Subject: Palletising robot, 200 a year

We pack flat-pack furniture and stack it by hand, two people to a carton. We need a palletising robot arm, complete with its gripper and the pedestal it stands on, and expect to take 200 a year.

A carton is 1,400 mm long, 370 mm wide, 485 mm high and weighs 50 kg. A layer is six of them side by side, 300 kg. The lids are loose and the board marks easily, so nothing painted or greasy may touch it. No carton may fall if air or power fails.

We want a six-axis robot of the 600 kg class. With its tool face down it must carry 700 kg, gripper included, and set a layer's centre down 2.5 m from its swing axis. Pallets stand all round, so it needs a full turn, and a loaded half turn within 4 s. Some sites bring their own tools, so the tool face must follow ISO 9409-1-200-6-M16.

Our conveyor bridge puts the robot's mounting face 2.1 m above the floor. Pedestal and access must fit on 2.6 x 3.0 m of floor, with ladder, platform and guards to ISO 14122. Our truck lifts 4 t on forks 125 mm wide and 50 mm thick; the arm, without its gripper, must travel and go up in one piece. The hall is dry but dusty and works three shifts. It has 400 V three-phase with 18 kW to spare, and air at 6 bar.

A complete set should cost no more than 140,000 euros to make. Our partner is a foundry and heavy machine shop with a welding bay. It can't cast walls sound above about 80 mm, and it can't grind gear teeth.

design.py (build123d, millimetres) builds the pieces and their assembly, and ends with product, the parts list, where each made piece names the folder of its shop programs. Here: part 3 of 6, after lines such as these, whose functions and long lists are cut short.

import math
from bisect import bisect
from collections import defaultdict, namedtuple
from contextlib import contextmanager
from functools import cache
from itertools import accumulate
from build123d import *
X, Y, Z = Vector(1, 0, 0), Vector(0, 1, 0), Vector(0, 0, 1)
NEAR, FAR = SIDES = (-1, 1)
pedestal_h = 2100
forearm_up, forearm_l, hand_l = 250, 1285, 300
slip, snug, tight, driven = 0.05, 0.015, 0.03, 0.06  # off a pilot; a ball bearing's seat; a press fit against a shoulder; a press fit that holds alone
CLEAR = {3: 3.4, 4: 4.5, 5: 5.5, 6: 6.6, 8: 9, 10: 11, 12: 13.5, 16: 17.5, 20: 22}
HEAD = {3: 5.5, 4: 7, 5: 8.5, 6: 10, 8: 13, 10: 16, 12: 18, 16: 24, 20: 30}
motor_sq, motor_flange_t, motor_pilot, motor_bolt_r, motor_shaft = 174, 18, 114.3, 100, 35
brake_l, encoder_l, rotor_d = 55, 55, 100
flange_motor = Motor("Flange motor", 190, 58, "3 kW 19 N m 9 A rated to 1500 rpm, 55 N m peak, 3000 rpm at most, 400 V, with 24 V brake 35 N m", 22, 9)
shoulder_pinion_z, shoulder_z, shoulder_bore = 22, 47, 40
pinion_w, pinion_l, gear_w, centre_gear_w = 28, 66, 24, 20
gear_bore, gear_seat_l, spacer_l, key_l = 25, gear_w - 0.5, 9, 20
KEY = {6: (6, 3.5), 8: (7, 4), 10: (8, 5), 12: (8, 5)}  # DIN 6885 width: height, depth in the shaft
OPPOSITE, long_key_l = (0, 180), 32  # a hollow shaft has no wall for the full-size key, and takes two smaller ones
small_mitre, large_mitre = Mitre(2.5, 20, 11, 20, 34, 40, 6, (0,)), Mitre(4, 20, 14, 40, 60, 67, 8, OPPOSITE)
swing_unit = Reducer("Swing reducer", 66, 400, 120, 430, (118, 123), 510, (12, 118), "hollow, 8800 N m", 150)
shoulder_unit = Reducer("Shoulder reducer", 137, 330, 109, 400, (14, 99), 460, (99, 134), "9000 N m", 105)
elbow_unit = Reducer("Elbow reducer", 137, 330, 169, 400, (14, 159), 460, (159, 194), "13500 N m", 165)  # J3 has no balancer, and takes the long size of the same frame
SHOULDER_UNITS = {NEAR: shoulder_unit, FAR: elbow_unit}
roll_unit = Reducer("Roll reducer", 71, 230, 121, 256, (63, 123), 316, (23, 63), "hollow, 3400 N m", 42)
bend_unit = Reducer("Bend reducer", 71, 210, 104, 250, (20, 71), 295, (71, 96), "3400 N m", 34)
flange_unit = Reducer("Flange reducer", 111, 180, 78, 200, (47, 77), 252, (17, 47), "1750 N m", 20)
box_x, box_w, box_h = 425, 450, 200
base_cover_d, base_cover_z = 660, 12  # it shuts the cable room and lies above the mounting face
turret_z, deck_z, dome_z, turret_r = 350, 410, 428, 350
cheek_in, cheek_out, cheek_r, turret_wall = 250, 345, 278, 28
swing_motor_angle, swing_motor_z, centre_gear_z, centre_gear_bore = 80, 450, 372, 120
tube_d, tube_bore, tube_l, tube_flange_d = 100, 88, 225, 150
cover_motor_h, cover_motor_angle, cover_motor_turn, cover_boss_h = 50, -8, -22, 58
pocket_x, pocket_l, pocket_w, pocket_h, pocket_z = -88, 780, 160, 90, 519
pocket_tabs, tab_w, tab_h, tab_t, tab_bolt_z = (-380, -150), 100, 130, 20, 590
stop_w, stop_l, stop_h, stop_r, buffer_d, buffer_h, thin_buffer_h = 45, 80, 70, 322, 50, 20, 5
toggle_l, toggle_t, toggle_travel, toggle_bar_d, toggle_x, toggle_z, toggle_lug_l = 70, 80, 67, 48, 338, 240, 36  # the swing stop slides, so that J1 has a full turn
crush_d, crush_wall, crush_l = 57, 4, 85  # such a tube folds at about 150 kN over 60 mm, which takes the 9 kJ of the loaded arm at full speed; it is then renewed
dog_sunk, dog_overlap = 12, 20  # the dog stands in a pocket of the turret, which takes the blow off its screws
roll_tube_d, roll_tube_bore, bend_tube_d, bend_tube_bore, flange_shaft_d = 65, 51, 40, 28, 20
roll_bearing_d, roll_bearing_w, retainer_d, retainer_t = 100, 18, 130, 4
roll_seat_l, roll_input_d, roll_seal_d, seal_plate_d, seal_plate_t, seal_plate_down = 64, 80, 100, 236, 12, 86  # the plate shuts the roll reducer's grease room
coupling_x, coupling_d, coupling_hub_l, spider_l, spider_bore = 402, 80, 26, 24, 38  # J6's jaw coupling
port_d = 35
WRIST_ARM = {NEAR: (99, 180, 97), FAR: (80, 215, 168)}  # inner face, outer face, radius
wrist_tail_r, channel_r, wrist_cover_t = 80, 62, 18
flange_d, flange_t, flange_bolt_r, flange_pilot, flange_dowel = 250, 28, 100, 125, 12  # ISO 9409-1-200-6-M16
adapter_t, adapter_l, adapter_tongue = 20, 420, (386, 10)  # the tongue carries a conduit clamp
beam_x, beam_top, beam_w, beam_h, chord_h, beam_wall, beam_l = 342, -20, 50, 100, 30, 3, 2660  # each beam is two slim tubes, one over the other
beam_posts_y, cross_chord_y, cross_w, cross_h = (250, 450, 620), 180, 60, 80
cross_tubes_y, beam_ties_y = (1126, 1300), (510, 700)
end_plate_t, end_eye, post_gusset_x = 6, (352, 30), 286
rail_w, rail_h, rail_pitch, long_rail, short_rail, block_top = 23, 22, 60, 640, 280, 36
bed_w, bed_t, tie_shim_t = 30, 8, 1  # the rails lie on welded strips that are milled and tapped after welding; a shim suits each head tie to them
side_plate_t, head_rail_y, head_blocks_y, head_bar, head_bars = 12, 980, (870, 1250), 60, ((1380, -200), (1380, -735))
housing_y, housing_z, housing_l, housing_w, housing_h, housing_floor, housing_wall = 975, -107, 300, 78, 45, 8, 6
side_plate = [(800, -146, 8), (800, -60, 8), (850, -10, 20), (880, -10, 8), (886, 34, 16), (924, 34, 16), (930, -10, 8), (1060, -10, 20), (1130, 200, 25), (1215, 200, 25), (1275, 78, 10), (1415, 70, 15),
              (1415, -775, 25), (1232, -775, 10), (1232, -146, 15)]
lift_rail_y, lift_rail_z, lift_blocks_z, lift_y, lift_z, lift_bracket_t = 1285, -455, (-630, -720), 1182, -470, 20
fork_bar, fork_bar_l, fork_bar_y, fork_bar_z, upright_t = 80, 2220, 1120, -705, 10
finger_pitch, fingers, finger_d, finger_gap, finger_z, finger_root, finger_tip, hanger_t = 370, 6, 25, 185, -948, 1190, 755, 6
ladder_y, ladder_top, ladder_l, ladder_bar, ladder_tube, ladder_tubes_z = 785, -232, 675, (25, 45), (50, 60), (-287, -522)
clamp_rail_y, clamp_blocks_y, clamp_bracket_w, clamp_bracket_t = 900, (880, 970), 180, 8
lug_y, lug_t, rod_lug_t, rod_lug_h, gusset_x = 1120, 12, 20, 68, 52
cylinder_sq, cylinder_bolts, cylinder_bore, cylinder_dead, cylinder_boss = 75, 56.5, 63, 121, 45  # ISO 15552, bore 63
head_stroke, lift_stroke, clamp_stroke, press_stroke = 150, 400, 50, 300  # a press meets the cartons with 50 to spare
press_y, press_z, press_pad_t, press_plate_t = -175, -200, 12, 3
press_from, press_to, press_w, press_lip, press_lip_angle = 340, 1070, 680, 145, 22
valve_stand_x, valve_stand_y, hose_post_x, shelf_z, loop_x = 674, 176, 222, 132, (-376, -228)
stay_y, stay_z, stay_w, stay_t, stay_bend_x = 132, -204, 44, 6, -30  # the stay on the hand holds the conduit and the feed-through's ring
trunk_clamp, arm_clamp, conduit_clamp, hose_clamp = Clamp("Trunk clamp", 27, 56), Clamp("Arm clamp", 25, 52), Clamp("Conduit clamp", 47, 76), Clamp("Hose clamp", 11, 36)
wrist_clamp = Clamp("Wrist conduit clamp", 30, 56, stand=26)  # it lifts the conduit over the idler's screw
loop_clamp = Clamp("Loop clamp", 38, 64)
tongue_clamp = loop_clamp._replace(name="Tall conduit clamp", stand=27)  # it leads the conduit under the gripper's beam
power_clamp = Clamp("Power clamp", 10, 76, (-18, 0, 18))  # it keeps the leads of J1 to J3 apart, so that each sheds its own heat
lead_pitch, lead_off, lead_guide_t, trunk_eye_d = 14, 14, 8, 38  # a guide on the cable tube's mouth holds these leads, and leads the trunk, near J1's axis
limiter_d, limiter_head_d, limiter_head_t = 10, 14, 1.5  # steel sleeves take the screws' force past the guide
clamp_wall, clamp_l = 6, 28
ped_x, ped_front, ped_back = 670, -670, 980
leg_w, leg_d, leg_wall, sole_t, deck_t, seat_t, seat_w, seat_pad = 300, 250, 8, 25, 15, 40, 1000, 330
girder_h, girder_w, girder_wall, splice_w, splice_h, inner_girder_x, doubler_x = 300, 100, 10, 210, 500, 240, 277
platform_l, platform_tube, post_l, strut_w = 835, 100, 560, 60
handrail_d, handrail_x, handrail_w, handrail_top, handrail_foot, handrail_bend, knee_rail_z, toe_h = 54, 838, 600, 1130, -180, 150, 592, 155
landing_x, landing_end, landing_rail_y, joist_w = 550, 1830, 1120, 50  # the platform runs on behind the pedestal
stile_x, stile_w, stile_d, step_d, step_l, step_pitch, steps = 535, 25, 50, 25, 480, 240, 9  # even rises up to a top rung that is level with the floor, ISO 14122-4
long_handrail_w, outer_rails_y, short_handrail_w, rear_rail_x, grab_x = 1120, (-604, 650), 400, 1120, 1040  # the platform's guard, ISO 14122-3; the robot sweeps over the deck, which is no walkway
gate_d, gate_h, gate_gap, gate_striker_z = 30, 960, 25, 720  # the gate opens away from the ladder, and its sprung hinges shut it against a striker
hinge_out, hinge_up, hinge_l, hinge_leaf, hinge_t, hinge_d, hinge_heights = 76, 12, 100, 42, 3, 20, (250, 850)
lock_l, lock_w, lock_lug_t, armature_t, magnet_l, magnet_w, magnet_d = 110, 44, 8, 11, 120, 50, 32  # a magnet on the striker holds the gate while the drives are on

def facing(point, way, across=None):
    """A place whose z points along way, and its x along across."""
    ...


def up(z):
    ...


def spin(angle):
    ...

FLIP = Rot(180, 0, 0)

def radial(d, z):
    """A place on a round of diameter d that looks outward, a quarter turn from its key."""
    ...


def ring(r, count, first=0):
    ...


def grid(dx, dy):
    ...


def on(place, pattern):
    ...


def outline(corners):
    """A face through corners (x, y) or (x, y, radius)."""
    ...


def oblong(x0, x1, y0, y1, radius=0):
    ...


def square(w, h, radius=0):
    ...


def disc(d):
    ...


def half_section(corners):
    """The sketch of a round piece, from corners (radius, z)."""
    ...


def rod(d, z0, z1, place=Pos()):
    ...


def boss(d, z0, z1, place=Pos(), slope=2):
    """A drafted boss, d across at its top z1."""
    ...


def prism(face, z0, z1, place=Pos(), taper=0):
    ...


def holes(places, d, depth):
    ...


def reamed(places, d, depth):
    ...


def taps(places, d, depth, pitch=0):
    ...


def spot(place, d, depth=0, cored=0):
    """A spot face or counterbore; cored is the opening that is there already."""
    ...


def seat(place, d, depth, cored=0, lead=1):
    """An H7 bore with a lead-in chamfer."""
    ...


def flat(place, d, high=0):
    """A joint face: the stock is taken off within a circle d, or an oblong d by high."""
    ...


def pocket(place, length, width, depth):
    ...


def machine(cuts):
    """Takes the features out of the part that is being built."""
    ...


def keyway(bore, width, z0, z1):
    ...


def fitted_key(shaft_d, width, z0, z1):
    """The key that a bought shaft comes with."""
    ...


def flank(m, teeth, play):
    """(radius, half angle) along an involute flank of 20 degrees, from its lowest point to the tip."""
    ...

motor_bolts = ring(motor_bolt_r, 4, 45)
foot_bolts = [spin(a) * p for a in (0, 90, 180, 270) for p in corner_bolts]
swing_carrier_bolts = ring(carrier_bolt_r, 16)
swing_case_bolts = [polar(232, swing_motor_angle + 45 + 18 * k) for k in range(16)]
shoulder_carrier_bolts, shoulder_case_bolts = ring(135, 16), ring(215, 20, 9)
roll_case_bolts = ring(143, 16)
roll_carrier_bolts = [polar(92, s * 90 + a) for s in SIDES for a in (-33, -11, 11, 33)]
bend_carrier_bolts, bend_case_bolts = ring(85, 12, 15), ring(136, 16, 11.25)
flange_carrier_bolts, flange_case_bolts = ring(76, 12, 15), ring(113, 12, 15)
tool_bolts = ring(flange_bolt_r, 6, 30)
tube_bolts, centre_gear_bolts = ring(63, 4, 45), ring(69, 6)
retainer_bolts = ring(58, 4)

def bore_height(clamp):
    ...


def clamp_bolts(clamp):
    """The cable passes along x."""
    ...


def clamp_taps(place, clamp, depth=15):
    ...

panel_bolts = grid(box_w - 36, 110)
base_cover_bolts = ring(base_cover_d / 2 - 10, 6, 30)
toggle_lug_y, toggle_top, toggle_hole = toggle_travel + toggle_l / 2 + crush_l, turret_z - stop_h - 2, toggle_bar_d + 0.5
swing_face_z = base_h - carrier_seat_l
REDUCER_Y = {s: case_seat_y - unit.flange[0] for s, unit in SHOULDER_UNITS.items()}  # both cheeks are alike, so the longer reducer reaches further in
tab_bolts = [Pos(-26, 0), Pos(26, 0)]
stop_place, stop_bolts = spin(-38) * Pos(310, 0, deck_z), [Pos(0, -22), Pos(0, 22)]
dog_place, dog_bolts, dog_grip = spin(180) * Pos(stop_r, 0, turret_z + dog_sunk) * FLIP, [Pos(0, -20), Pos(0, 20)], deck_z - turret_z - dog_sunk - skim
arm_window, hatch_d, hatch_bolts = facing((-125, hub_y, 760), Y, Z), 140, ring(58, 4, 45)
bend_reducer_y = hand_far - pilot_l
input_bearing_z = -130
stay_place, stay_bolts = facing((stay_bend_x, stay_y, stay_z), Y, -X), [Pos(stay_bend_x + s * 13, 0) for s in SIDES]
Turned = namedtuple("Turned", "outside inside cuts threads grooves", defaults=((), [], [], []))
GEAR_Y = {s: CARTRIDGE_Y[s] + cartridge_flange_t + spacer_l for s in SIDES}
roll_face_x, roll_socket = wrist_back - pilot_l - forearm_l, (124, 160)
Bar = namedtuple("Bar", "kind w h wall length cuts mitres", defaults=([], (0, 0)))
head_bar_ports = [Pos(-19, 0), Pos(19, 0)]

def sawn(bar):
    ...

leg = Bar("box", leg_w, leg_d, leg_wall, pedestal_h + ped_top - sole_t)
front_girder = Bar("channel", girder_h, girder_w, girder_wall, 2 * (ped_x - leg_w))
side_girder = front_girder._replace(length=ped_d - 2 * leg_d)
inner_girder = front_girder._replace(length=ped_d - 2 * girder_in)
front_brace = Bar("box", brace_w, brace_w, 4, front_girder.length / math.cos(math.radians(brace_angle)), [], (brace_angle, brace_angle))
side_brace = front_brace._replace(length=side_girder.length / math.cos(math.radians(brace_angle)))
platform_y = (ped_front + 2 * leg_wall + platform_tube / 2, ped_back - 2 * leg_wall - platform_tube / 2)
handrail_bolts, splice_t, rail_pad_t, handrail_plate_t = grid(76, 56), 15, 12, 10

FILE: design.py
platform_beam = Bar("box", platform_tube, platform_tube, 8, platform_l,
                    taps([facing((0, -platform_tube / 2, x - ped_x), -Y, Z) * p for x in (handrail_x, handrail_x + handrail_w) for p in handrail_bolts], 8, 11)
                    + holes([facing((0, -platform_tube / 2, 590), -Y, Z)], 12, 8))
platform_joist = Bar("box", platform_tube, joist_w, 4, platform_y[1] - platform_y[0] - platform_tube)
landing_from = ped_back + splice_t
landing_edge = landing_end + joist_w
landing_beam = platform_beam._replace(length=landing_edge - landing_from,
                                      cuts=taps([facing((0, -platform_tube / 2, y - landing_from), -Y, Z) * p for y in (landing_rail_y, landing_rail_y + handrail_w) for p in handrail_bolts], 8, 11))
landing_joist = platform_joist._replace(length=landing_end - platform_y[1] - platform_tube / 2)
edge_joist = platform_joist._replace(length=rear_rail_x + short_handrail_w + 55 - grab_x + joist_w / 2)
ladder_joist = platform_joist._replace(length=grab_x - joist_w / 2 - landing_x - platform_tube / 2)
access_stile, access_rung = Bar("box", stile_w, stile_d, 3, pedestal_h - seat_t + step_d), Bar("tube", step_d, step_d, 3, step_l)
platform_post = Bar("box", platform_tube, platform_tube, 5, post_l)
strut_reach = post_l - 50
platform_strut = Bar("box", strut_w, strut_w, 4, strut_reach * math.sqrt(2), [], (-45, 45))
knee_rail = Bar("tube", 48, 48, 3, handrail_w - handrail_d)
long_knee_rail, short_knee_rail = (knee_rail._replace(length=w - handrail_d) for w in (long_handrail_w, short_handrail_w))
hinge_bolts = [Pos(hinge_leaf - 13, s * 32) for s in SIDES]
gate_stile = Bar("angle", 50, gate_d, 5, gate_h + gate_d + 10)
gate_from, gate_foot = gate_stile.w + 4, knee_rail_z - gate_stile.length / 2  # from the hinges' axis to the rails' ends; the stile's lower end
gate_stile = gate_stile._replace(cuts=taps([facing((gate_from, 0, z - gate_foot), -Y, -X) * p for z in hinge_heights for p in hinge_bolts], 6, gate_stile.wall + 2))
far_rail_x = landing_x - platform_tube / 2 - handrail_plate_t - handrail_d / 2
gate_rail = Bar("tube", gate_d, gate_d, 2, grab_x - hinge_out - gate_from - far_rail_x - handrail_d / 2 - gate_gap - gate_d)


def rail_holes(length):
    count = int(length // rail_pitch) + 1
    return [Pos((k - (count - 1) / 2) * rail_pitch, 0) for k in range(count)]


fork_pocket = Bar("box", pocket_w, pocket_h, 6, pocket_l)
stop_block = Bar("rect", stop_w, stop_l, 0, stop_h, holes(on(up(stop_h), stop_bolts), CLEAR[12], stop_h))
stop_dog = Bar("rect", stop_w, stop_l, 0, stop_h + dog_sunk, taps(on(FLIP, dog_bolts), 20, 40))
crush_tube = Bar("tube", crush_d, crush_d, crush_wall, crush_l, holes([spin(a) * radial(crush_d, crush_l - 20) for a in (0, 90, 180, 270)], 10, crush_wall + 1))  # the holes start the first fold
stop_bar = Bar("round", toggle_bar_d, toggle_bar_d, 0, 2 * (toggle_lug_y + toggle_lug_l))
outrigger = Bar("box", cross_w, cross_w, 3, valve_stand_x - beam_x - beam_w / 2)
beam_tube = Bar("box", beam_w, chord_h, beam_wall, beam_l,
                holes([facing((0, -chord_h / 2, beam_l / 2 + s * clamp_rail_y), -Y, Z) * p for s in SIDES for p in rail_holes(short_rail)], 7.5, beam_wall + 2))  # the screws' tips pass
top_tube = beam_tube._replace(cuts=taps([facing((0, chord_h / 2, beam_l / 2 + y), Y, Z) for y in beam_ties_y], 3, beam_wall + 3))
beam_post = Bar("box", chord_h, beam_w, beam_wall, beam_h - 2 * chord_h)
cross_chord = Bar("box", beam_w, chord_h, beam_wall, 2 * beam_x - beam_w)


def rail_bed_bar(w, t, length):
    face = facing((0, t / 2, length / 2), Y, Z)
    return Bar("rect", w, t, 0, length, flat(face, length + 40) + taps(on(face, rail_holes(length)), 6, t + 2))


long_rail_bed = rail_bed_bar(beam_post.length, 2 * bed_t, long_rail)  # it fills the gap between the tubes, and is their web
short_rail_bed, fork_rail_bed = (rail_bed_bar(bed_w, bed_t, length) for length in (short_rail, long_rail))
rod_lug = Bar("rect", 30, 2 * (lift_y - fork_bar_y) - fork_bar, 0, rod_lug_h, taps([up(rod_lug_h)], 16, 26, pitch=1.5))
outlet_l, outlet_bolt_x = 96, 18
outlet_foot = facing((outlet_bolt_x, 4, outlet_l / 2), Y, X)
OUTLETS = {"air": (-27, 16), "tool": (0, 12), "valve supply": (27, 12)}  # place along the angle, thread
outlet_ports = {name: facing((0, 32, outlet_l / 2 + z), -X, Y) for name, (z, _) in OUTLETS.items()}
outlet_angle = Bar("angle", 30, 50, 4, outlet_l, holes(on(outlet_foot, clamp_bolts(conduit_clamp)), CLEAR[6], 4) + [c for name, (_, d) in OUTLETS.items() for c in holes([outlet_ports[name]], d, 4)])
cross_tube = Bar("box", cross_w, cross_h, 3, cross_chord.length)
head_tie = Bar("extrusion", head_bar, head_bar, 4, 2 * (beam_x + beam_w / 2 + bed_t + block_top) - tie_shim_t)
head_tie = head_tie._replace(cuts=taps(on(FLIP, head_bar_ports) + on(up(head_tie.length), head_bar_ports), 10, 28)
                             + taps([facing((-head_bar / 2, 0, (head_tie.length + tie_shim_t) / 2), -X, Z)], 16, 26, pitch=1.5))
fork_tube = Bar("box", fork_bar, fork_bar, 3, fork_bar_l)
ladder_rung = Bar("box", *ladder_tube, 3, (fingers - 1) * finger_pitch + ladder_bar[0])
ladder_upright = Bar("box", *ladder_bar, 2, ladder_l)
press_x = beam_x + beam_w / 2 + press_pad_t + cylinder_sq / 2
yoke_bolts = grid(44, 220)
press_rib = Bar("rect", 20, 30, 0, press_to - press_from - 40, taps([facing((0, 15, press_x + s * 22 - press_from - 20), Y, X) for s in SIDES], 8, 18))


def make_leg():
    return sawn(leg)


def make_front_girder():
    return sawn(front_girder)


def make_side_girder():
    return sawn(side_girder)


def make_inner_girder():
    return sawn(inner_girder)


def make_front_brace():
    return sawn(front_brace)


def make_side_brace():
    return sawn(side_brace)


def make_platform_beam():
    return sawn(platform_beam)


def make_platform_joist():
    return sawn(platform_joist)


def make_landing_beam():
    return sawn(landing_beam)


def make_landing_joist():
    return sawn(landing_joist)


def make_edge_joist():
    return sawn(edge_joist)


def make_ladder_joist():
    return sawn(ladder_joist)


def make_access_stile():
    return sawn(access_stile)


def make_access_rung():
    return sawn(access_rung)


def make_platform_post():
    return sawn(platform_post)


def make_platform_strut():
    return sawn(platform_strut)


def make_knee_rail():
    return sawn(knee_rail)


def make_long_knee_rail():
    return sawn(long_knee_rail)


def make_short_knee_rail():
    return sawn(short_knee_rail)


def make_gate_stile():
    return sawn(gate_stile)


def make_gate_rail():
    return sawn(gate_rail)


def make_fork_pocket():
    return sawn(fork_pocket)


def make_stop_block():
    return sawn(stop_block)


def make_stop_dog():
    return sawn(stop_dog)


def make_crush_tube():
    return sawn(crush_tube)


def make_stop_bar():
    return sawn(stop_bar)


def make_outrigger():
    return sawn(outrigger)


def make_beam_tube():
    return sawn(beam_tube)


def make_top_tube():
    return sawn(top_tube)


def make_beam_post():
    return sawn(beam_post)


def make_cross_chord():
    return sawn(cross_chord)


def make_long_rail_bed():
    return sawn(long_rail_bed)


def make_short_rail_bed():
    return sawn(short_rail_bed)


def make_fork_rail_bed():
    return sawn(fork_rail_bed)


def make_outlet_angle():
    return sawn(outlet_angle)


def make_rod_lug():
    return sawn(rod_lug)


def make_cross_tube():
    return sawn(cross_tube)


def make_head_tie():
    return sawn(head_tie)


def make_fork_tube():
    return sawn(fork_tube)


def make_ladder_rung():
    return sawn(ladder_rung)


def make_ladder_upright():
    return sawn(ladder_upright)


def make_press_rib():
    return sawn(press_rib)


# ---------------------------------------------------------------- bent tube

Hoop = namedtuple("Hoop", "d wall width leg radius")
handrail = Hoop(handrail_d, 3, handrail_w, handrail_top - handrail_foot, handrail_bend)
long_handrail, short_handrail = (handrail._replace(width=w) for w in (long_handrail_w, short_handrail_w))
grab_hoop = handrail._replace(leg=handrail_top + seat_t - rail_pad_t - handrail_plate_t)
gate_hoop = Hoop(gate_d, gate_rail.wall, gate_h, gate_rail.length + gate_d / 2, 75)
tube_cap = Turned([(handrail_d, -3, 0), (handrail_d - 2 * handrail.wall + driven, 0, 14)])
fork_finger = Hoop(finger_d, 2, finger_gap, finger_root - finger_tip, 55)


def hoop(u):
    """A U whose back lies along x, with its legs toward -y."""
    with BuildPart() as tube:
        with BuildLine() as path:
            FilletPolyline((-u.width / 2, -u.leg), (-u.width / 2, 0), (u.width / 2, 0), (u.width / 2, -u.leg), radius=u.radius)
        with BuildSketch(Plane((-u.width / 2, -u.leg, 0), z_dir=Y)):
            Circle(u.d / 2)
            Circle(u.d / 2 - u.wall, mode=Mode.SUBTRACT)
        sweep(path=path.wire())
    return tube.part


def make_handrail():
    return hoop(handrail)


def make_long_handrail():
    return hoop(long_handrail)


def make_short_handrail():
    return hoop(short_handrail)


def make_grab_hoop():
    return hoop(grab_hoop)


def make_gate_hoop():
    return hoop(gate_hoop)


def make_fork_finger():
    return hoop(fork_finger)


# ---------------------------------------------------------------- plates: windows are cut with the outline, cuts are drilled afterwards

Plate = namedtuple("Plate", "shape t windows cuts", defaults=([], []))


def rounds(places, d):
    return [p * disc(d) for p in places]


def plate(piece):
    with BuildPart() as part:
        with BuildSketch():
            add(piece.shape)
            if piece.windows:
                add(piece.windows, mode=Mode.SUBTRACT)
        extrude(amount=piece.t)
        machine(piece.cuts)
    return part.part


block_bolts, cylinder_holes = grid(45, 57), grid(cylinder_bolts, cylinder_bolts)
beam_z = beam_top - beam_h / 2
lift_brackets_z = (lift_z - lift_bracket_t / 2, lift_z + cylinder_dead + lift_stroke + lift_bracket_t / 2)
lift_bracket_bolts, lift_out, lift_hose_at = (70, 105), 45, Pos(87, -10)
check_valve_at, check_valve_bolts = Pos(1172, 150), [Pos(-22, 0), Pos(22, 0)]
sole = Plate(square(leg_w + 140, leg_d + 140, 20), sole_t, rounds(grid(leg_w + 70, leg_d + 70) + [Pos()], 28))
deck_earth, panel_earth = Pos(590, 145, deck_t), Pos(58, 48, 4)
pedestal_deck = Plate(oblong(-ped_x, ped_x, ped_front, ped_back, 2 * leg_wall), deck_t, [disc(460)], taps([deck_earth], 6, deck_t + 2))
robot_seat = Plate(oblong(seat_w / 2 - seat_pad, seat_w / 2, seat_w / 2 - seat_pad, seat_w / 2, 30), seat_t, [],
                   flat(Pos((seat_w - seat_pad) / 2, (seat_w - seat_pad) / 2, seat_t), 480) + taps(on(up(seat_t), foot_bolts[:3]), 20, seat_t + 5))
base_cover = Plate(disc(base_cover_d), 3, rounds(base_cover_bolts, CLEAR[6]))
lead_ways = [Pos(k * lead_pitch, -lead_off) for k in (-1, 0, 1)]
lead_guide = Plate(disc(tube_flange_d), lead_guide_t, rounds(tube_bolts, limiter_d) + rounds(lead_ways, power_clamp.bore) + rounds([Pos(0, lead_off)], trunk_eye_d))
splice_plate = Plate(square(splice_w, splice_h, 3), splice_t)
girder_doubler = Plate(square(145, 215, 3), girder_wall)  # on the web, where an inner girder ends behind it
platform_floor = Plate(outline([(ped_x, platform_y[0] - 25, 5), (ped_x + platform_l + 20, platform_y[0] - 25, 5), (ped_x + platform_l + 20, landing_end + 40, 5), (landing_x - 25, landing_end + 40, 5),
                                (landing_x - 25, landing_from, 5), (ped_x, landing_from, 5)]), 5)  # its inner edge is stitch-welded to the deck, which carries it
handrail_plate = Plate(oblong(-52, 52, -95, 45, 6), handrail_plate_t, rounds(handrail_bolts, CLEAR[8] + 1))
rail_pad = Plate(square(104, platform_tube, 6), rail_pad_t, [], taps(on(up(rail_pad_t), handrail_bolts), 8, rail_pad_t + 3))
foot_plate = handrail_plate._replace(shape=rail_pad.shape)
hinge_lug = Plate(oblong(4, hinge_out - handrail_d / 2, -60, 60, 4), 8)
hinge_lug = hinge_lug._replace(cuts=taps(on(up(hinge_lug.t), hinge_bolts), 6, hinge_lug.t + 2))
gate_back = gate_d - hinge_lug.t / 2
lock_bolts, magnet_bolts = [Pos(s * 35, 0) for s in SIDES], [Pos(s * 15, 0) for s in SIDES]
lock_at = Pos(handrail_d / 2 + gate_gap + gate_d / 2, gate_back + lock_lug_t + armature_t + 0.2 + magnet_d / 2)  # the armature's rubber mounts let it close the last 0.2
gate_striker = Plate(outline([(0, -18), (40, -18, 6), (40, gate_back, 6), (100, gate_back, 6), (100, gate_back + 54, 10), (0, gate_back + 54, 10)]) - disc(handrail_d), 8,
                     rounds(on(lock_at, magnet_bolts), CLEAR[6]))
lock_lug = Plate(square(lock_l, lock_w, 4), lock_lug_t, [], taps(on(up(lock_lug_t), lock_bolts), 6, lock_lug_t + 2))
gate_armature = Plate(square(lock_l, lock_w, 4), armature_t, rounds(lock_bolts, CLEAR[6]), [c for p in on(up(armature_t), lock_bolts) for c in spot(p, HEAD[6] + 1, armature_t - 4)])
gate_magnet = Plate(square(magnet_w, magnet_d, 3), magnet_l, [], taps(on(FLIP, magnet_bolts), 6, 14))
toe_board, long_toe_board, short_toe_board = (Plate(square(w - handrail_d, toe_h), 3) for w in (handrail_w, long_handrail_w, short_handrail_w))
tongue_clamp_at = Pos(*adapter_tongue) * FLIP
adapter_plate = Plate(square(2 * beam_x + 20, adapter_l, 15) + Pos(adapter_tongue[0] - 14, adapter_tongue[1]) * square(60, 86, 6), adapter_t,
                      rounds(tool_bolts, CLEAR[16]) + [Pos(s * 222, 0) * square(160, 250, 25) for s in SIDES],
                      seat(up(adapter_t), flange_pilot, 9) + reamed([Pos(flange_bolt_r, 0, adapter_t)], flange_dowel, 14) + taps(on(up(adapter_t) * Pos(*adapter_tongue), clamp_bolts(tongue_clamp)), 6, adapter_t + 2))
beam_end_plate = Plate(outline([(beam_x - 30, beam_top - beam_h - 2, 4), (beam_x + 56, beam_top - beam_h - 2, 10), (beam_x + 56, end_eye[1] + 38, 24), (beam_x - 20, end_eye[1] + 38, 24), (beam_x - 62, beam_top - 6, 10),
                                (beam_x - 62, beam_z, 10)]), end_plate_t, [Pos(*end_eye) * disc(30)])  # it shuts the tubes, keeps the blocks on their rail and takes a sling
cylinder_lug = Plate(oblong(-60, 60, ladder_tubes_z[0] - 48, beam_z - cross_tube.h / 2, 4), lug_t,
                     rounds(on(Pos(0, head_bars[0][1]), cylinder_holes) + on(Pos(0, ladder_tubes_z[0]), cylinder_holes), CLEAR[8])
                     + rounds([Pos(0, head_bars[0][1]), Pos(0, ladder_tubes_z[0])], cylinder_boss + 1))
tie_back, tie_under = cross_tubes_y[0] + cross_w / 2, beam_z - cross_tube.h / 2
lug_gusset = Plate(outline([(lug_y + lug_t, tie_under), (tie_back, tie_under), (tie_back, tie_under + 72), (tie_back + 36, tie_under + 50, 6), (tie_back + 36, head_bars[0][1] - 40, 30),
                            (lug_y + lug_t + 14, ladder_tubes_z[0] - 40, 4), (lug_y + lug_t, ladder_tubes_z[0] - 40)]), 6)
press_pad_bolts = on(Pos(0, 45), grid(150, 50))
press_pad = Plate(oblong(-105, 105, -105, 90, 6), press_pad_t, rounds(press_pad_bolts, CLEAR[10]))
spare_holes = [Pos(y, -350) for y in (1263, 1336)]
housing_bolts = on(Pos(head_blocks_y[0] - housing_y, beam_z - housing_z), block_bolts[::2]) + on(Pos(housing_y - head_blocks_y[0], beam_z - housing_z), block_bolts[::2])
head_plate = Plate(outline(side_plate), side_plate_t, [Pos(1325, z) * square(42, 42, 6) for z in (-5, -300)],
                   holes(on(up(side_plate_t), [Pos(y, beam_z) * p for y in head_blocks_y for p in block_bolts] + [Pos(lift_rail_y, z) * spin(90) * p for z in lift_blocks_z for p in block_bolts]
                            + [Pos(lift_y + y, z) for y in lift_bracket_bolts for z in lift_brackets_z]), CLEAR[8], side_plate_t)
                   + holes(on(up(side_plate_t), [Pos(*at) * p for at in head_bars for p in head_bar_ports] + spare_holes), CLEAR[10], side_plate_t)
                   + taps(on(up(side_plate_t) * check_valve_at, check_valve_bolts), 6, side_plate_t + 2) + taps(on(Pos(housing_y, housing_z, side_plate_t), housing_bolts[2:]), 8, side_plate_t + 3))
lift_bracket = Plate(outline([(-45, -lift_out), (122, -lift_out), (122, 10, 10), (45, 45, 10), (-45, 45, 8)]), lift_bracket_t, [disc(cylinder_boss + 1)],
                     holes(on(up(lift_bracket_t), cylinder_holes), CLEAR[8], lift_bracket_t) + taps([facing((x, -lift_out, lift_bracket_t / 2), -Y, X) for x in lift_bracket_bolts], 8, 18)
                     + clamp_taps(up(lift_bracket_t) * lift_hose_at, hose_clamp, lift_bracket_t + 2))
fork_back = fork_bar_y + fork_bar / 2
fork_collar = fork_bar / 2 + 12
fork_upright = Plate(outline([(fork_bar_y - fork_collar, fork_bar_z - fork_collar, 16), (lift_rail_y - 30, lift_rail_z - long_rail / 2, 10), (lift_rail_y + 30, lift_rail_z - long_rail / 2, 5),
                              (lift_rail_y + 30, lift_rail_z + long_rail / 2, 5), (lift_rail_y - 30, lift_rail_z + long_rail / 2, 5), (lift_rail_y - 30, fork_bar_z + 90, 40),
                              (fork_back, fork_bar_z + fork_collar, 40), (fork_bar_y - fork_collar, fork_bar_z + fork_collar, 16)]),
                     upright_t, [Pos(fork_bar_y, fork_bar_z) * square(fork_bar + 0.4, fork_bar + 0.4, 6), *rounds(on(Pos(lift_rail_y, lift_rail_z) * spin(90), rail_holes(long_rail)), 10)])
tie_shim = Plate(square(head_bar - 6, head_bar - 6, 4), tie_shim_t, rounds(head_bar_ports, CLEAR[10]))
fork_under, hanger_front = fork_bar_z - fork_bar / 2, fork_back - 90
finger_hanger = Plate(outline([(fork_back, fork_bar_z + 52), (fork_back, fork_under), (hanger_front, fork_under), (hanger_front, finger_z + 20, 8), (finger_root - 30, finger_z), (finger_root + 20, finger_z),
                               (finger_root + 20, fork_bar_z + 52, 6)]) - Pos(finger_root, finger_z) * disc(finger_d), hanger_t)
bridge_half = [(finger_gap / 2 + 20, 0), (finger_gap / 2 + 20, 22, 8), (12, 70, 8)]
finger_bridge = Plate(outline(bridge_half + [(-x, *rest) for x, *rest in bridge_half[::-1]]) - rounds([Pos(s * finger_gap / 2, 0) for s in SIDES], finger_d), hanger_t)  # it carries both legs ahead of the root
ladder_lug = Plate(oblong(-32, 32, -22, 22, 3), rod_lug_t, [], taps([up(rod_lug_t)], 16, rod_lug_t + 3, pitch=1.5))
valve_at, module_at = Pos(-40, 236), Pos(0, 123)
valve_bolts, module_bolts = [Pos(-130, 0), Pos(130, 0)], [Pos(-170, 0), Pos(170, 0)]
filter_at, regulator_at, regulator_bolts = Pos(-356, -22), Pos(-222, -22), [Pos(-46, 0), Pos(46, 0)]
valve_stand = Plate(outline([(-420, -66, 10), (-90, -66, 20), (-45, -110, 8), (45, -110, 8), (186, 60, 20), (186, 180, 10), (105, 180, 10), (105, 274, 10), (-186, 274, 10), (-186, 16, 15), (-420, 16, 10)]), 6,
                    [Pos(0, 22) * square(130, 60, 20)],
                    taps(on(up(6) * valve_at, valve_bolts) + on(up(6) * module_at, module_bolts) + [up(6) * at * p for at in (filter_at, regulator_at) for p in regulator_bolts], 6, 8))
loop_clamps = [Pos(x + 186, 0, 6) * spin(90) for x in loop_x]
conduit_arm = Plate(outline([(0, -26), (0, 26), (-236, 26, 20), (-236, -26, 20)]), 6, [], [c for at in loop_clamps for c in clamp_taps(at, loop_clamp, 8)])
hose_at = Pos(0, 150, 6)
hose_post = Plate(outline([(-80, 0), (80, 0), (80, 130, 20), (45, 195, 15), (-45, 195, 15), (-80, 130, 20)]), 6, [Pos(0, 65) * disc(60)], clamp_taps(hose_at, hose_clamp, 8))
post_face, tube_top = cross_tubes_y[1] - hose_post.t / 2, beam_z + cross_h / 2
post_gusset = Plate(outline([(cross_tubes_y[0] - 20, tube_top), (post_face, tube_top), (post_face, tube_top + 150), (post_face - 70, tube_top + 135, 25), (cross_tubes_y[0] - 20, tube_top + 20, 8)]), 4,
                    [Pos(post_face - 55, tube_top + 60) * disc(50)])
pocket_tab = Plate(oblong(-tab_w / 2, tab_w / 2, 28 - tab_h, 28, 8), tab_t, rounds(tab_bolts, CLEAR[16]))
toggle_half = [(toggle_l / 2, box_h + 2 - toggle_z, 3), (toggle_l / 2, toggle_top - toggle_z, 3), (15, toggle_top - toggle_z, 2), (15, turret_z - stop_h + dog_overlap - toggle_z, 3)]
stop_toggle = Plate(outline(toggle_half + [(-x, y, r) for x, y, r in toggle_half[::-1]]), toggle_t, [], holes([facing((toggle_l / 2, 0, toggle_t / 2), X, Y)], toggle_hole, toggle_l))
bearing_retainer = Plate(disc(retainer_d), retainer_t, [disc(roll_bearing_d - 8), *rounds(retainer_bolts, CLEAR[6])])
arm_hatch = Plate(disc(hatch_d), 6, rounds(hatch_bolts, CLEAR[6]), clamp_taps(up(6), arm_clamp, 8))
panel_sockets = {"main power": Pos(-160, 0), "power": Pos(-82, 0), "signal": Pos(-4, 0)}  # a finger passes between their levers
socket_w, lever_w = 43, 57
board_w, board_h, board_t, board_bolts = 78, 100, 1.6, grid(64, 86)
SOCKETS = {"main power": (103, "16B with modules, 12 crimp contacts 40 A 690 V, 8 of 16 A, and earth"), "power": (103, "16B, 40 crimp contacts 16 A 500 V and earth"),
           "signal": (83, "10B, 42 contacts 10 A, with board adapter")}  # span of the screws, insert
battery_at, air_inlet_at, battery_bolts = Pos(140, 0), Pos(58, -20), [Pos(0, -49), Pos(0, 49)]
connector_panel = Plate(square(box_w - 14, 134, 8), 4, [p * square(36, SOCKETS[name][0] - 21, 3) for name, p in panel_sockets.items()] + [battery_at * square(82, 82, 3)] + rounds([air_inlet_at], 16)
                        + rounds(panel_bolts, CLEAR[6]),
                        taps([up(4) * at * p for name, at in panel_sockets.items() for p in grid(32, SOCKETS[name][0])] + on(up(4) * battery_at, battery_bolts)
                             + on(up(4) * panel_sockets["signal"], board_bolts), 4, 6) + taps([panel_earth], 6, 6))
junction_board = Plate(square(board_w, board_h), board_t, rounds(board_bolts, 4.3))


def make_sole():
    return plate(sole)


def make_pedestal_deck():
    return plate(pedestal_deck)


def make_robot_seat():
    return plate(robot_seat)


def make_splice_plate():
    return plate(splice_plate)


def make_girder_doubler():
    return plate(girder_doubler)


def make_platform_floor():
    return plate(platform_floor)


def make_handrail_plate():
    return plate(handrail_plate)


def make_toe_board():
    return plate(toe_board)


def make_long_toe_board():
    return plate(long_toe_board)


def make_short_toe_board():
    return plate(short_toe_board)


def make_rail_pad():
    return plate(rail_pad)


def make_foot_plate():
    return plate(foot_plate)


def make_hinge_lug():
    return plate(hinge_lug)


def make_gate_striker():
    return plate(gate_striker)


def make_lock_lug():
    return plate(lock_lug)


def make_lead_guide():
    return plate(lead_guide)


def make_base_cover():
    return plate(base_cover)


def make_adapter_plate():
    return plate(adapter_plate)


def make_beam_end_plate():
    return plate(beam_end_plate)


def make_post_gusset():
    return plate(post_gusset)


def make_cylinder_lug():
    return plate(cylinder_lug)


def make_lug_gusset():
    return plate(lug_gusset)


def make_press_pad():
    return plate(press_pad)


def make_head_plate():
    return plate(head_plate)


def make_lift_bracket():
    return plate(lift_bracket)


def make_fork_upright():
    return plate(fork_upright)


def make_finger_hanger():
    return plate(finger_hanger)


def make_finger_bridge():
    return plate(finger_bridge)


def make_tie_shim():
    return plate(tie_shim)


def make_ladder_lug():
    return plate(ladder_lug)


def make_valve_stand():
    return plate(valve_stand)


def make_conduit_arm():
    return plate(conduit_arm)


def make_hose_post():
    return plate(hose_post)


def make_pocket_tab():
    return plate(pocket_tab)


def make_stop_toggle():
    return plate(stop_toggle)


def make_bearing_retainer():
    return plate(bearing_retainer)


def make_arm_hatch():
    return plate(arm_hatch)


def make_junction_board():
    return plate(junction_board)


def make_connector_panel():
    return plate(connector_panel)


housing_bay = (housing_l - 3 * housing_wall) / 2
carriage_housing_cuts = ([c for s in SIDES for c in pocket(Pos(s * (housing_bay + housing_wall) / 2, 0, housing_h), housing_bay, housing_w - 2 * housing_wall, housing_h - housing_floor)]
                         + holes(on(up(housing_floor), housing_bolts), CLEAR[8], housing_floor))


def make_carriage_housing():
    """It stiffens the head plate's arm between the guide blocks."""
    with BuildPart() as housing:
        extrude(square(housing_l, housing_w), housing_h)
        machine(carriage_housing_cuts)
    return housing.part


# ---------------------------------------------------------------- bent sheet: the base lies toward -x, and the bend begins at x = 0

Bent = namedtuple("Bent", "base flange width t radius angle windows cuts", defaults=([],))
clamp_block_x = -48
clamp_bracket = Bent(outline([(-92, -clamp_bracket_w / 2, 6), (0, -clamp_bracket_w / 2), (0, clamp_bracket_w / 2), (-92, clamp_bracket_w / 2, 6)]),
                     outline([(0, -clamp_bracket_w / 2), (372, -clamp_bracket_w / 2, 3), (372, clamp_bracket_w / 2, 3), (0, clamp_bracket_w / 2)]), clamp_bracket_w, clamp_bracket_t, 16, 90,
                     rounds([Pos(clamp_block_x, s * (clamp_blocks_y[1] - clamp_blocks_y[0]) / 2) * spin(90) * p for s in SIDES for p in block_bolts], CLEAR[8]))
press_plate = Bent(outline([(press_from - press_to, 100 - press_w / 2, 30), (press_from - press_to + 15, -press_w / 2, 30), (0, -press_w / 2), (0, press_w / 2),
                            (press_from - press_to + 15, press_w / 2, 30), (press_from - press_to, press_w / 2 - 100, 30)]),
                   outline([(0, -press_w / 2), (press_lip, 90 - press_w / 2, 40), (press_lip, press_w / 2 - 90, 40), (0, press_w / 2)]), press_w, press_plate_t, 8, press_lip_angle, [])

wrist_conduit_y = WRIST_ARM[FAR][1] + wrist_cover_t + bore_height(wrist_clamp)
stay_clamp_at = facing((stay_t, 0, wrist_conduit_y - stay_y), -X, Z)
stay_l, stay_head = wrist_conduit_y - stay_y - 2 * stay_t + clamp_l / 2 + 2, wrist_clamp.span / 2 + 9
ring_lug_z, ring_lug_t = 16, 10
ring_lug_bolts = on(Pos(0, ring_lug_z - hand_l - stay_z), stay_bolts)
conduit_stay = Bent(outline([(0, stay_w / 2), (2 * stay_bend_x, stay_w / 2, 6), (2 * stay_bend_x, -94, 6), (-5, -94, 6), (-5, -stay_w / 2, 2), (0, -stay_w / 2)]),
                    outline([(0, -stay_w / 2), (20, -stay_w / 2, 20), (stay_l - 34, -stay_head, 10), (stay_l, -stay_head, 6), (stay_l, stay_head, 6), (stay_l - 34, stay_head, 10), (20, stay_w / 2, 20), (0, stay_w / 2)]),
                    stay_w, stay_t, stay_t, 90, rounds(stay_bolts, CLEAR[8]),
                    taps(on(up(stay_t), ring_lug_bolts), 6, stay_t + 2) + clamp_taps(stay_clamp_at, wrist_clamp, stay_t + 2))


def bent(piece):
    hinge = Axis((0, 0, piece.t + piece.radius), -Y)
    with BuildPart() as sheet:
        extrude(piece.base, piece.t)
        revolve(Plane.YZ * oblong(-piece.width / 2, piece.width / 2, 0, piece.t), hinge, piece.angle)
        add(prism(piece.flange, 0, piece.t).rotate(hinge, piece.angle))
        for window in piece.windows:
            extrude(window, piece.t, mode=Mode.SUBTRACT)
        machine(piece.cuts)
    return sheet.part


def make_clamp_bracket():
    return bent(clamp_bracket)


def make_conduit_stay():
    return bent(conduit_stay)


def make_press_plate():
    return bent(press_plate)


# ---------------------------------------------------------------- bought parts

def cap_screw(d, length):
    with BuildPart() as screw:
        revolve(half_section([(0, -length), (d / 2, -length), (d / 2, 0), (HEAD[d] / 2, 0), (HEAD[d] / 2, d), (0, d)]))
        with BuildSketch(Plane.XY.offset(d)):
            RegularPolygon(0.46 * d, 6)
        extrude(amount=-0.55 * d, mode=Mode.SUBTRACT)
    return screw.part


def button_screw(d, length):
    with BuildPart() as screw:
        revolve(half_section([(0, -length), (d / 2, -length), (d / 2, 0), (0.875 * d, 0), (0.875 * d, 0.55 * d, 0.45 * d), (0, 0.55 * d)]))
        with BuildSketch(Plane.XY.offset(0.55 * d)):
            RegularPolygon(0.36 * d, 6)
        extrude(amount=-0.35 * d, mode=Mode.SUBTRACT)
    return screw.part


def grub_screw(d, length):
    with BuildPart() as screw:
        add(rod(d, -length, 0))
        with BuildSketch():
            RegularPolygon(0.29 * d, 6)
        extrude(amount=-0.39 * length, mode=Mode.SUBTRACT)
    return screw.part


def hex_nut(d, flats, height):
    with BuildPart() as nut:
        with BuildSketch():
            RegularPolygon(flats / 2, 6, major_radius=False)
            Circle(d / 2, mode=Mode.SUBTRACT)
        extrude(amount=height)
    return nut.part


def sleeve(outer, bore, length):
    with BuildPart() as part:
        extrude(disc(outer) - disc(bore) if bore else disc(outer), length)
    return part.part


def open_ring(outer, bore, length, gap):
    with BuildPart() as part:
        extrude(disc(outer) - disc(bore) - oblong(0, outer, -gap / 2, gap / 2), length)
    return part.part


def raceway(kind, play=0):
    """The inner ring's outside, with the row of rolling elements."""
    d = kind.bore + 0.32 * (kind.outer - kind.bore)
    row = rod(d + 0.36 * (kind.outer - kind.bore) + 2 * play, kind.width / 4 - play, 3 * kind.width / 4 + play)
    return [rod(d + 2 * play, 0, kind.width)] + [row] * (not kind.code.startswith("BEARING"))


def inner_ring(kind):
    with BuildPart() as part:
        add(raceway(kind))
        add(rod(kind.bore, 0, kind.width), mode=Mode.SUBTRACT)
    return part.part


def outer_ring(kind):
    with BuildPart() as part:
        add(rod(kind.outer, 0, kind.width))
        add(raceway(kind, 0.03), mode=Mode.SUBTRACT)
    return part.part


def diamond_pin(d=8, shank=12, length=20):
    """Its lands lie at +y and -y."""
    relief = [(x * d / 8, y * d / 8) for x, y in ((0, -4.6), (5, -4.6), (5, 4.6), (0, 4.6), (3, 0))]
    with BuildPart() as pin:
        add([rod(d, 0, shank), rod(d - tight, shank, length)])
        add([prism(outline(relief), shank, length, spin(angle)) for angle in (0, 180)], mode=Mode.SUBTRACT)
    return pin.part


def parallel_key(width, length):
    with BuildPart() as key:
        with BuildSketch(Plane.XY.offset(-KEY[width][1])):
            SlotOverall(length, width)
        extrude(amount=KEY[width][0])
    return key.part


def o_ring(bore, cord):
    with BuildPart() as seal:
        Torus((bore + cord) / 2, cord / 2)
    return seal.part


def eyebolt():
    with BuildPart() as bolt:
        add([rod(20, -28, 0), rod(40, 0, 14)])
        with Locations(up(40) * Rot(90, 0, 0)):
            Torus(28, 8)
    return bolt.part


def octagon():
    with BuildSketch() as frame:
        RegularPolygon(motor_sq / 2 - 1, 8, major_radius=False, rotation=22.5)
    return frame.face()


def motor_sockets(motor):
    """Mouths of the power and the encoder socket."""
    return facing((0, -motor_sq / 2 - 26, motor.length - brake_l - 34), -Y, X), facing((0, -motor_sq / 2 - 6, motor.length + 22), -Y, X)

def motor_stator(motor):
    """z = 0 is the flange face, and the shaft points to -z."""
    with BuildPart() as stator:
        extrude(square(motor_sq, motor_sq, 14), motor_flange_t)
        extrude(octagon(), motor.length - brake_l)
        add(rod(motor_pilot - slip, -5, 0))
        add([prism(square(52, 52, 5), -30, -14, motor_sockets(motor)[0]), rod(27, -14, 0, motor_sockets(motor)[0])])
        add([rod(motor_shaft + 0.1, -5, motor.length), rod(rotor_d + 1.6, 29, motor.length - brake_l - 15)], mode=Mode.SUBTRACT)
        machine(holes(on(up(motor_flange_t), motor_bolts), CLEAR[12], motor_flange_t))
    return stator.part


def motor_rotor(motor):
    with BuildPart() as rotor:
        add([rod(motor_shaft, -motor.shaft_l, motor.length + 10), rod(rotor_d, 29.1, motor.length - brake_l - 15.1), rod(120, motor.length - 32, motor.length - 24)])
        if motor is not flange_motor:  # that one has a plain shaft for its clamp hub
            add(fitted_key(motor_shaft, 10, 4 - motor.shaft_l, -26))
    return rotor.part


def motor_brake(motor):
    with BuildPart() as brake:
        extrude(up(motor.length - brake_l) * octagon(), brake_l)
        chamfer(brake.faces().sort_by(Axis.Z)[0].edges(), 1.5)
        add([rod(motor_shaft + 0.1, 0, motor.length), rod(122, motor.length - 32.2, motor.length - 23.8)], mode=Mode.SUBTRACT)
    return brake.part


def motor_encoder(motor):
    with BuildPart() as cap:
        revolve(up(motor.length) * half_section([(0, 12), (20, 12), (20, 0), (86, 0), (86, 10), (82, 12), (79, encoder_l, 10), (0, encoder_l)]))
        add([rod(18, 0, 34, p) for p in on(up(motor.length), ring(80, 4, 22.5))])
        add(rod(20, -20, 0, motor_sockets(motor)[1]))
        extrude(up(motor.length + encoder_l) * square(76, 44, 4), -1.5, mode=Mode.SUBTRACT)
    return cap.part


def through_bolts(pattern, d, length):
    return holes(on(up(length), pattern), CLEAR[d], length) + [c for p in on(up(length), pattern) for c in spot(p, HEAD[d] + 2, d + 2)]


CARRIER_CUTS = {swing_unit: taps(on(FLIP, swing_carrier_bolts), 16, 34), **{unit: through_bolts(shoulder_carrier_bolts, 16, unit.length) for unit in SHOULDER_UNITS.values()},
                roll_unit: taps(on(FLIP, roll_carrier_bolts), 16, 32) + spot(FLIP, 68, 16), bend_unit: through_bolts(bend_carrier_bolts, 12, bend_unit.length),
                flange_unit: taps(on(FLIP, flange_carrier_bolts), 12, 30)}
CASE_CUTS = {unit: holes(on(up(unit.flange[1]), pattern), CLEAR[d], unit.flange[1] - unit.flange[0])
             for unit, pattern, d in ((shoulder_unit, shoulder_case_bolts, 12), (elbow_unit, shoulder_case_bolts, 12), (roll_unit, roll_case_bolts, 12), (bend_unit, bend_case_bolts, 10),
                                      (flange_unit, flange_case_bolts, 10))}
CASE_CUTS[swing_unit] = taps(on(up(swing_unit.flange[1]), swing_case_bolts), 16, 36)
flange_face_z, pinion_reach = flange_t - hand_l, 83
SHOULDER_GEAR_Z = {unit: cheek_out + cover_motor_h - pinion_reach + (pinion_w - gear_w) / 2 - REDUCER_Y[s] for s, unit in SHOULDER_UNITS.items()}
bend_gear_z, flange_mitre_z = GEAR_Y[FAR] - bend_reducer_y, -flange_face_z - small_mitre.back
INPUT = {swing_unit: ([(160, 20, centre_gear_z - swing_face_z), (centre_gear_bore - slip, centre_gear_z - swing_face_z, centre_gear_z - swing_face_z + 8)], tube_d + 4),
         **{unit: ([(52, 20, z), (shoulder_bore, z, z + gear_seat_l)], 0) for unit, z in SHOULDER_GEAR_Z.items()},
         roll_unit: ([(roll_input_d, 20, roll_socket[1])], 46),
         bend_unit: ([(40, 20, bend_gear_z), (gear_bore, bend_gear_z, bend_gear_z + gear_seat_l)], 0),
         flange_unit: ([(36, 20, input_bearing_z - flange_face_z), (30 + snug, input_bearing_z - flange_face_z, flange_mitre_z), (small_mitre.bore + tight, flange_mitre_z, flange_mitre_z + 23)], 0)}


def main_bearings(unit, play=0):
    """The pair of angular contact rows between carrier and case."""
    first = min(unit.body[0], unit.flange[0])
    return [rod(unit.carrier_d + 12 + 2 * play, z - play, z + 12 + play) for z in (first + 8, min(unit.length, max(unit.body[1], unit.flange[1])) - 20)]


def reducer_case(unit):
    with BuildPart() as case:
        add([rod(unit.flange_d, *unit.flange), rod(unit.body_d - slip, *unit.body)])
        add([rod(unit.carrier_d + 0.1, 0, 200), *main_bearings(unit, 0.05)], mode=Mode.SUBTRACT)
        machine(CASE_CUTS[unit])
    return case.part


def reducer_carrier(unit):
    (d, start, _), bore = INPUT[unit][0][0], INPUT[unit][1]
    with BuildPart() as carrier:
        add([rod(unit.carrier_d - slip, 0, unit.length), *main_bearings(unit)])
        add([rod(d + 0.1, start - 0.05, 200), rod(d + 10.1, 49.95, 60.05)], mode=Mode.SUBTRACT)
        add(rod(bore + 14 if bore else port_d, 0, start), mode=Mode.SUBTRACT)  # a solid input is backed through this port while its gear is pressed on
        machine(CARRIER_CUTS[unit])
    return carrier.part


def reducer_input(unit):
    lengths, bore = INPUT[unit]
    d, z0, z1 = lengths[-1]
    with BuildPart() as shaft:
        add([*(rod(*length) for length in lengths), rod(lengths[0][0] + 10, 50, 60)])
        if bore:
            add(rod(bore, 0, 200), mode=Mode.SUBTRACT)
        else:
            add(fitted_key(d, 12 if d > 38 else 8 if d > 22 else 6, z0 + 2, z1 - 2))
        if unit is roll_unit:
            add([rod(roll_tube_d + snug, *roll_socket), *(spin(turn) * keyway(roll_tube_d, 8, *roll_socket) for turn in OPPOSITE)], mode=Mode.SUBTRACT)  # the tube slides here as the forearm warms
        machine(INPUT_CUTS.get(unit, []))
    return shaft.part


INPUT_CUTS = {swing_unit: taps(on(up(centre_gear_z - swing_face_z), centre_gear_bolts), 8, 20),
              **{unit: taps([up(INPUT[unit][0][-1][2])], d, 2 * d + 2) for unit, d in ((shoulder_unit, 10), (elbow_unit, 10), (bend_unit, 8))}}


mitre_screw_z = large_mitre.back - 9
MITRE_CUTS = {small_mitre: [], large_mitre: taps([radial(large_mitre.hub, mitre_screw_z)], 6, 12)}


def mitre_gear(mitre):
    """The cone's apex is the origin, and the hub lies toward +z."""
    m, r, half = mitre.module, mitre.module * mitre.teeth / 2, math.sqrt(0.5)
    toe, root = 1 - mitre.face * half / r, (r - 1.25 * m * half, r + 1.25 * m * half)
    points = flank(m, mitre.teeth / half, 0.08 * m)
    points = [(r / half - 1.5 * m, points[0][1]), *points[1:]]
    heel = [Vector(q * math.cos(a) * half, s * q * math.sin(a), 2 * r - q * math.cos(a) * half) for s in SIDES for q, a in points[::-s]]
    tooth = Solid.make_loft([Wire.make_polygon([p * k for p in heel]) for k in (0.998, toe + 0.005)], ruled=True)
    bore = mitre.bore - (snug if mitre is small_mitre else tight)  # shrunk on warm: the fit alone carries the peak torque
    with BuildPart() as gear:
        revolve(half_section([(bore / 2, root[1] * toe), (root[0] * toe, root[1] * toe), root, (root[0] - 3, root[1] + 3), (mitre.hub / 2, root[1] + 3),
                              (mitre.hub / 2, mitre.back), (bore / 2, mitre.back)]))
        add([spin(360 * k / mitre.teeth) * tooth for k in range(mitre.teeth)])
        add([spin(turn) * keyway(mitre.bore, mitre.key, 0, mitre.back) for turn in mitre.key_turns], mode=Mode.SUBTRACT)
        machine(MITRE_CUTS[mitre])
    return gear.part


hub_screw = facing((-29, 8, (spider_l + coupling_hub_l) / 2), Y, X)
coupling_cuts = taps([hub_screw * up(-9)], 10, 26)
JAW_TURNS = (45, 135, 225, 315)


def jaw(z0, z1, turn):
    half = coupling_d * math.tan(math.radians(11))
    return prism((outline([(0, 0), (coupling_d, -half), (coupling_d, half)]) & (disc(coupling_d) - disc(spider_bore + 12))).face(), z0, z1, spin(turn))


def coupling_hub(bore):
    """z = 0 is the middle of the spider."""
    with BuildPart() as hub:
        add([rod(coupling_d, spider_l / 2, spider_l / 2 + coupling_hub_l), *(jaw(3 - spider_l / 2, spider_l / 2, turn) for turn in JAW_TURNS)])
        add([rod(bore, 0, 50), prism(oblong(-coupling_d, 0, -1, 1), 0, 50), rod(HEAD[10] + 1, 0, 40, hub_screw)], mode=Mode.SUBTRACT)
        machine(holes([hub_screw], CLEAR[10], 7) + coupling_cuts)
    return hub.part


def coupling_spider():
    with BuildPart() as spider:
        extrude(disc(coupling_d - 1) - disc(spider_bore), spider_l / 2, both=True)
        add([jaw(-spider_l, spider_l, turn) for turn in range(0, 360, 45)], mode=Mode.SUBTRACT)
    return spider.part


def rail_section(play=0):
    w = rail_w / 2 + play
    half = [(w, 0), (w, 8 + play), (w - 3, 11 + play), (w - 3, 13 - play), (w, 16 - play), (w, rail_h + play)]
    return Plane.YZ * outline(half + [(-y, z) for y, z in half[::-1]])


def profile_rail(length):
    top = on(up(rail_h), rail_holes(length))
    with BuildPart() as rail:
        extrude(rail_section(), length / 2, both=True)
        machine(holes(top, 7, rail_h) + [c for p in top for c in spot(p, 11, 9)])
    return rail.part


rail_block_cuts = taps(on(up(block_top), block_bolts), 8, 14)


def rail_block():
    with BuildPart() as carriage:
        extrude(up(5.5) * square(58, 70), block_top - 5.5)
        extrude(up(5.5) * square(84, 47), block_top - 7)
        extrude(rail_section(0.03), 50, both=True, mode=Mode.SUBTRACT)
        machine(rail_block_cuts)
    return carriage.part


# out: how far the piston stands from the rear cap; reach: from the front face to the piece that the rod is screwed into
Ram = namedtuple("Ram", "name stroke out reach")
head_ram = Ram("Head cylinder", head_stroke, head_stroke, head_bars[0][0] - head_bar / 2 - lug_y)
lift_ram = Ram("Lift cylinder", lift_stroke, 0, lift_z - fork_bar_z - rod_lug_h / 2)
clamp_ram = Ram("Clamp cylinder", clamp_stroke, 0, lug_y - cylinder_dead - clamp_stroke - ladder_y - ladder_tube[0] - rod_lug_t)
cap_l, air_piston_t, ram_thread_l, ram_engaged, ram_nut_h = 45, cylinder_dead - 90, 32, 19, 8


def ram_cuts(ram):
    return taps(cylinder_holes + on(up(-cylinder_dead - ram.stroke) * FLIP, cylinder_holes), 8, 18)


def ram_ports(ram):
    return [facing((cylinder_sq / 2 + 14, 0, z), X, Z) for z in (-22, 22 - cylinder_dead - ram.stroke)]


def ram_barrel(ram):
    """z = 0 is the front face, and the rod points to +z."""
    length = cylinder_dead + ram.stroke
    with BuildPart() as barrel_:
        extrude(square(cylinder_sq - 3, cylinder_sq - 3, 12), -length)
        for z in (-cap_l, -length):
            extrude(up(z) * square(cylinder_sq, cylinder_sq, 5), cap_l)
        add([rod(cylinder_boss, -length - 4, 26), *(rod(16, -15, 0, p) for p in ram_ports(ram))])
        add([rod(cylinder_bore, cap_l - length, -cap_l), rod(20.1, -cap_l, 26)], mode=Mode.SUBTRACT)
        machine(ram_cuts(ram))
    return barrel_.part


def ram_rod(ram):
    back = cap_l - cylinder_dead - ram.stroke + ram.out
    with BuildPart() as piston:
        add([rod(cylinder_bore - 0.1, back, back + air_piston_t), rod(20, back, ram.reach + ram_engaged - ram_thread_l), rod(16, back, ram.reach + ram_engaged)])
    return piston.part


guide_cuts = taps(on(facing((-cylinder_sq / 2, 0, 0), -X, -Y), press_pad_bolts), 10, 20)
guide_top, yoke_z, yoke_t = 330, press_z + press_plate_t + press_rib.h, 17
guide_ports = [facing((cylinder_sq / 2 + 14, 0, z), X, Z) for z in (115, guide_top - 22)]
guide_rods = [Pos(0, -72), Pos(0, 72)]


def guided_barrel():
    with BuildPart() as guide:
        extrude(up(-110) * square(cylinder_sq, 200, 4), 200)
        extrude(up(90) * square(cylinder_sq, cylinder_sq, 8), guide_top - 90)
        add([rod(16, -15, 0, p) for p in guide_ports])
        add([rod(cylinder_bore, guide_top - 25 - air_piston_t - press_stroke, guide_top - 25), rod(20.1, -110, 90), *(rod(25.1, -110, 90, p) for p in guide_rods)], mode=Mode.SUBTRACT)
        machine(guide_cuts)
    return guide.part


def guided_yoke():
    with BuildPart() as yoke:
        extrude(up(yoke_z) * square(cylinder_sq - 5, 240, 4), yoke_t)
        add([rod(20, yoke_z, guide_top - 25), rod(cylinder_bore - 0.1, guide_top - 25 - air_piston_t, guide_top - 25), *(rod(25, yoke_z, guide_top + 50, p) for p in guide_rods)])
        machine(holes(on(up(yoke_z + yoke_t), yoke_bolts), CLEAR[8], yoke_t))
    return yoke.part


def footed_box(w, d, h, bolts, foot_t=10):
    """A unit with a screw lug at each end."""
    with BuildPart() as unit:
        extrude(square(2 * bolts[1].position.X + 18, d, 4), foot_t)
        extrude(square(w, d, 4), h)
        machine(holes(on(up(foot_t), bolts), CLEAR[6], foot_t))
    return unit.part


shut_off_slice, *valve_slices = (Pos(26 * k - 104, 0) for k in range(9))


def valve_terminal():
    with BuildPart() as terminal:
        add(footed_box(240, 76, 30, valve_bolts))
        add([prism(square(23, 70, 2), 30, 62, p) for p in valve_slices])
        add([prism(oblong(-10, 10, 4, 46, 2), 52, 84, p) for p in valve_slices])  # the solenoids
        add([rod(8, 84, 87, p * Pos(0, y)) for p in valve_slices for y in (15, 35)])
        add(prism(square(28, 84, 3), 30, 78, shut_off_slice * Pos(-2, 0)))
        add([rod(18, 38, 78, facing((x, 0, 16), Y)) for x in (-100, -74, 100)])  # the silencers
    return terminal.part


module_ports = [Pos(135 - 30 * k, -30) for k in range(10)]


def signal_module():
    with BuildPart() as module_:
        add(footed_box(320, 100, 66, module_bolts))
        add([prism(square(58, 96, 3), 66, 70, Pos(60 * k, 0)) for k in range(-2, 3)])
        add([rod(15, 70, 76, p * Pos(0, 50)) for p in module_ports])  # spare ports under caps
    return module_.part


regulator_sq, regulator_port_z = 70, 42


def regulator(bowl_l=0):
    """Its knob points to +y and its gauge to +z; a filter's bowl hangs below it."""
    upright = facing((0, 0, regulator_port_z), Y)
    with BuildPart() as unit:
        add(footed_box(regulator_sq, regulator_sq, regulator_port_z + regulator_sq / 2, regulator_bolts))
        add([rod(54, 0, 50, upright), boss(40, 50, 96, upright), rod(48, regulator_port_z, regulator_port_z + regulator_sq / 2 + 20)])
        extrude(up(regulator_port_z + regulator_sq / 2 + 20) * disc(42), -2, mode=Mode.SUBTRACT)
        if bowl_l:
            add([rod(58, -bowl_l, 0, upright), rod(14, -bowl_l - 14, 0, upright)])
    return unit.part


FEED_PORTS = {"air": 0, "tool": -1, "supply": 1}  # each port's place in its row
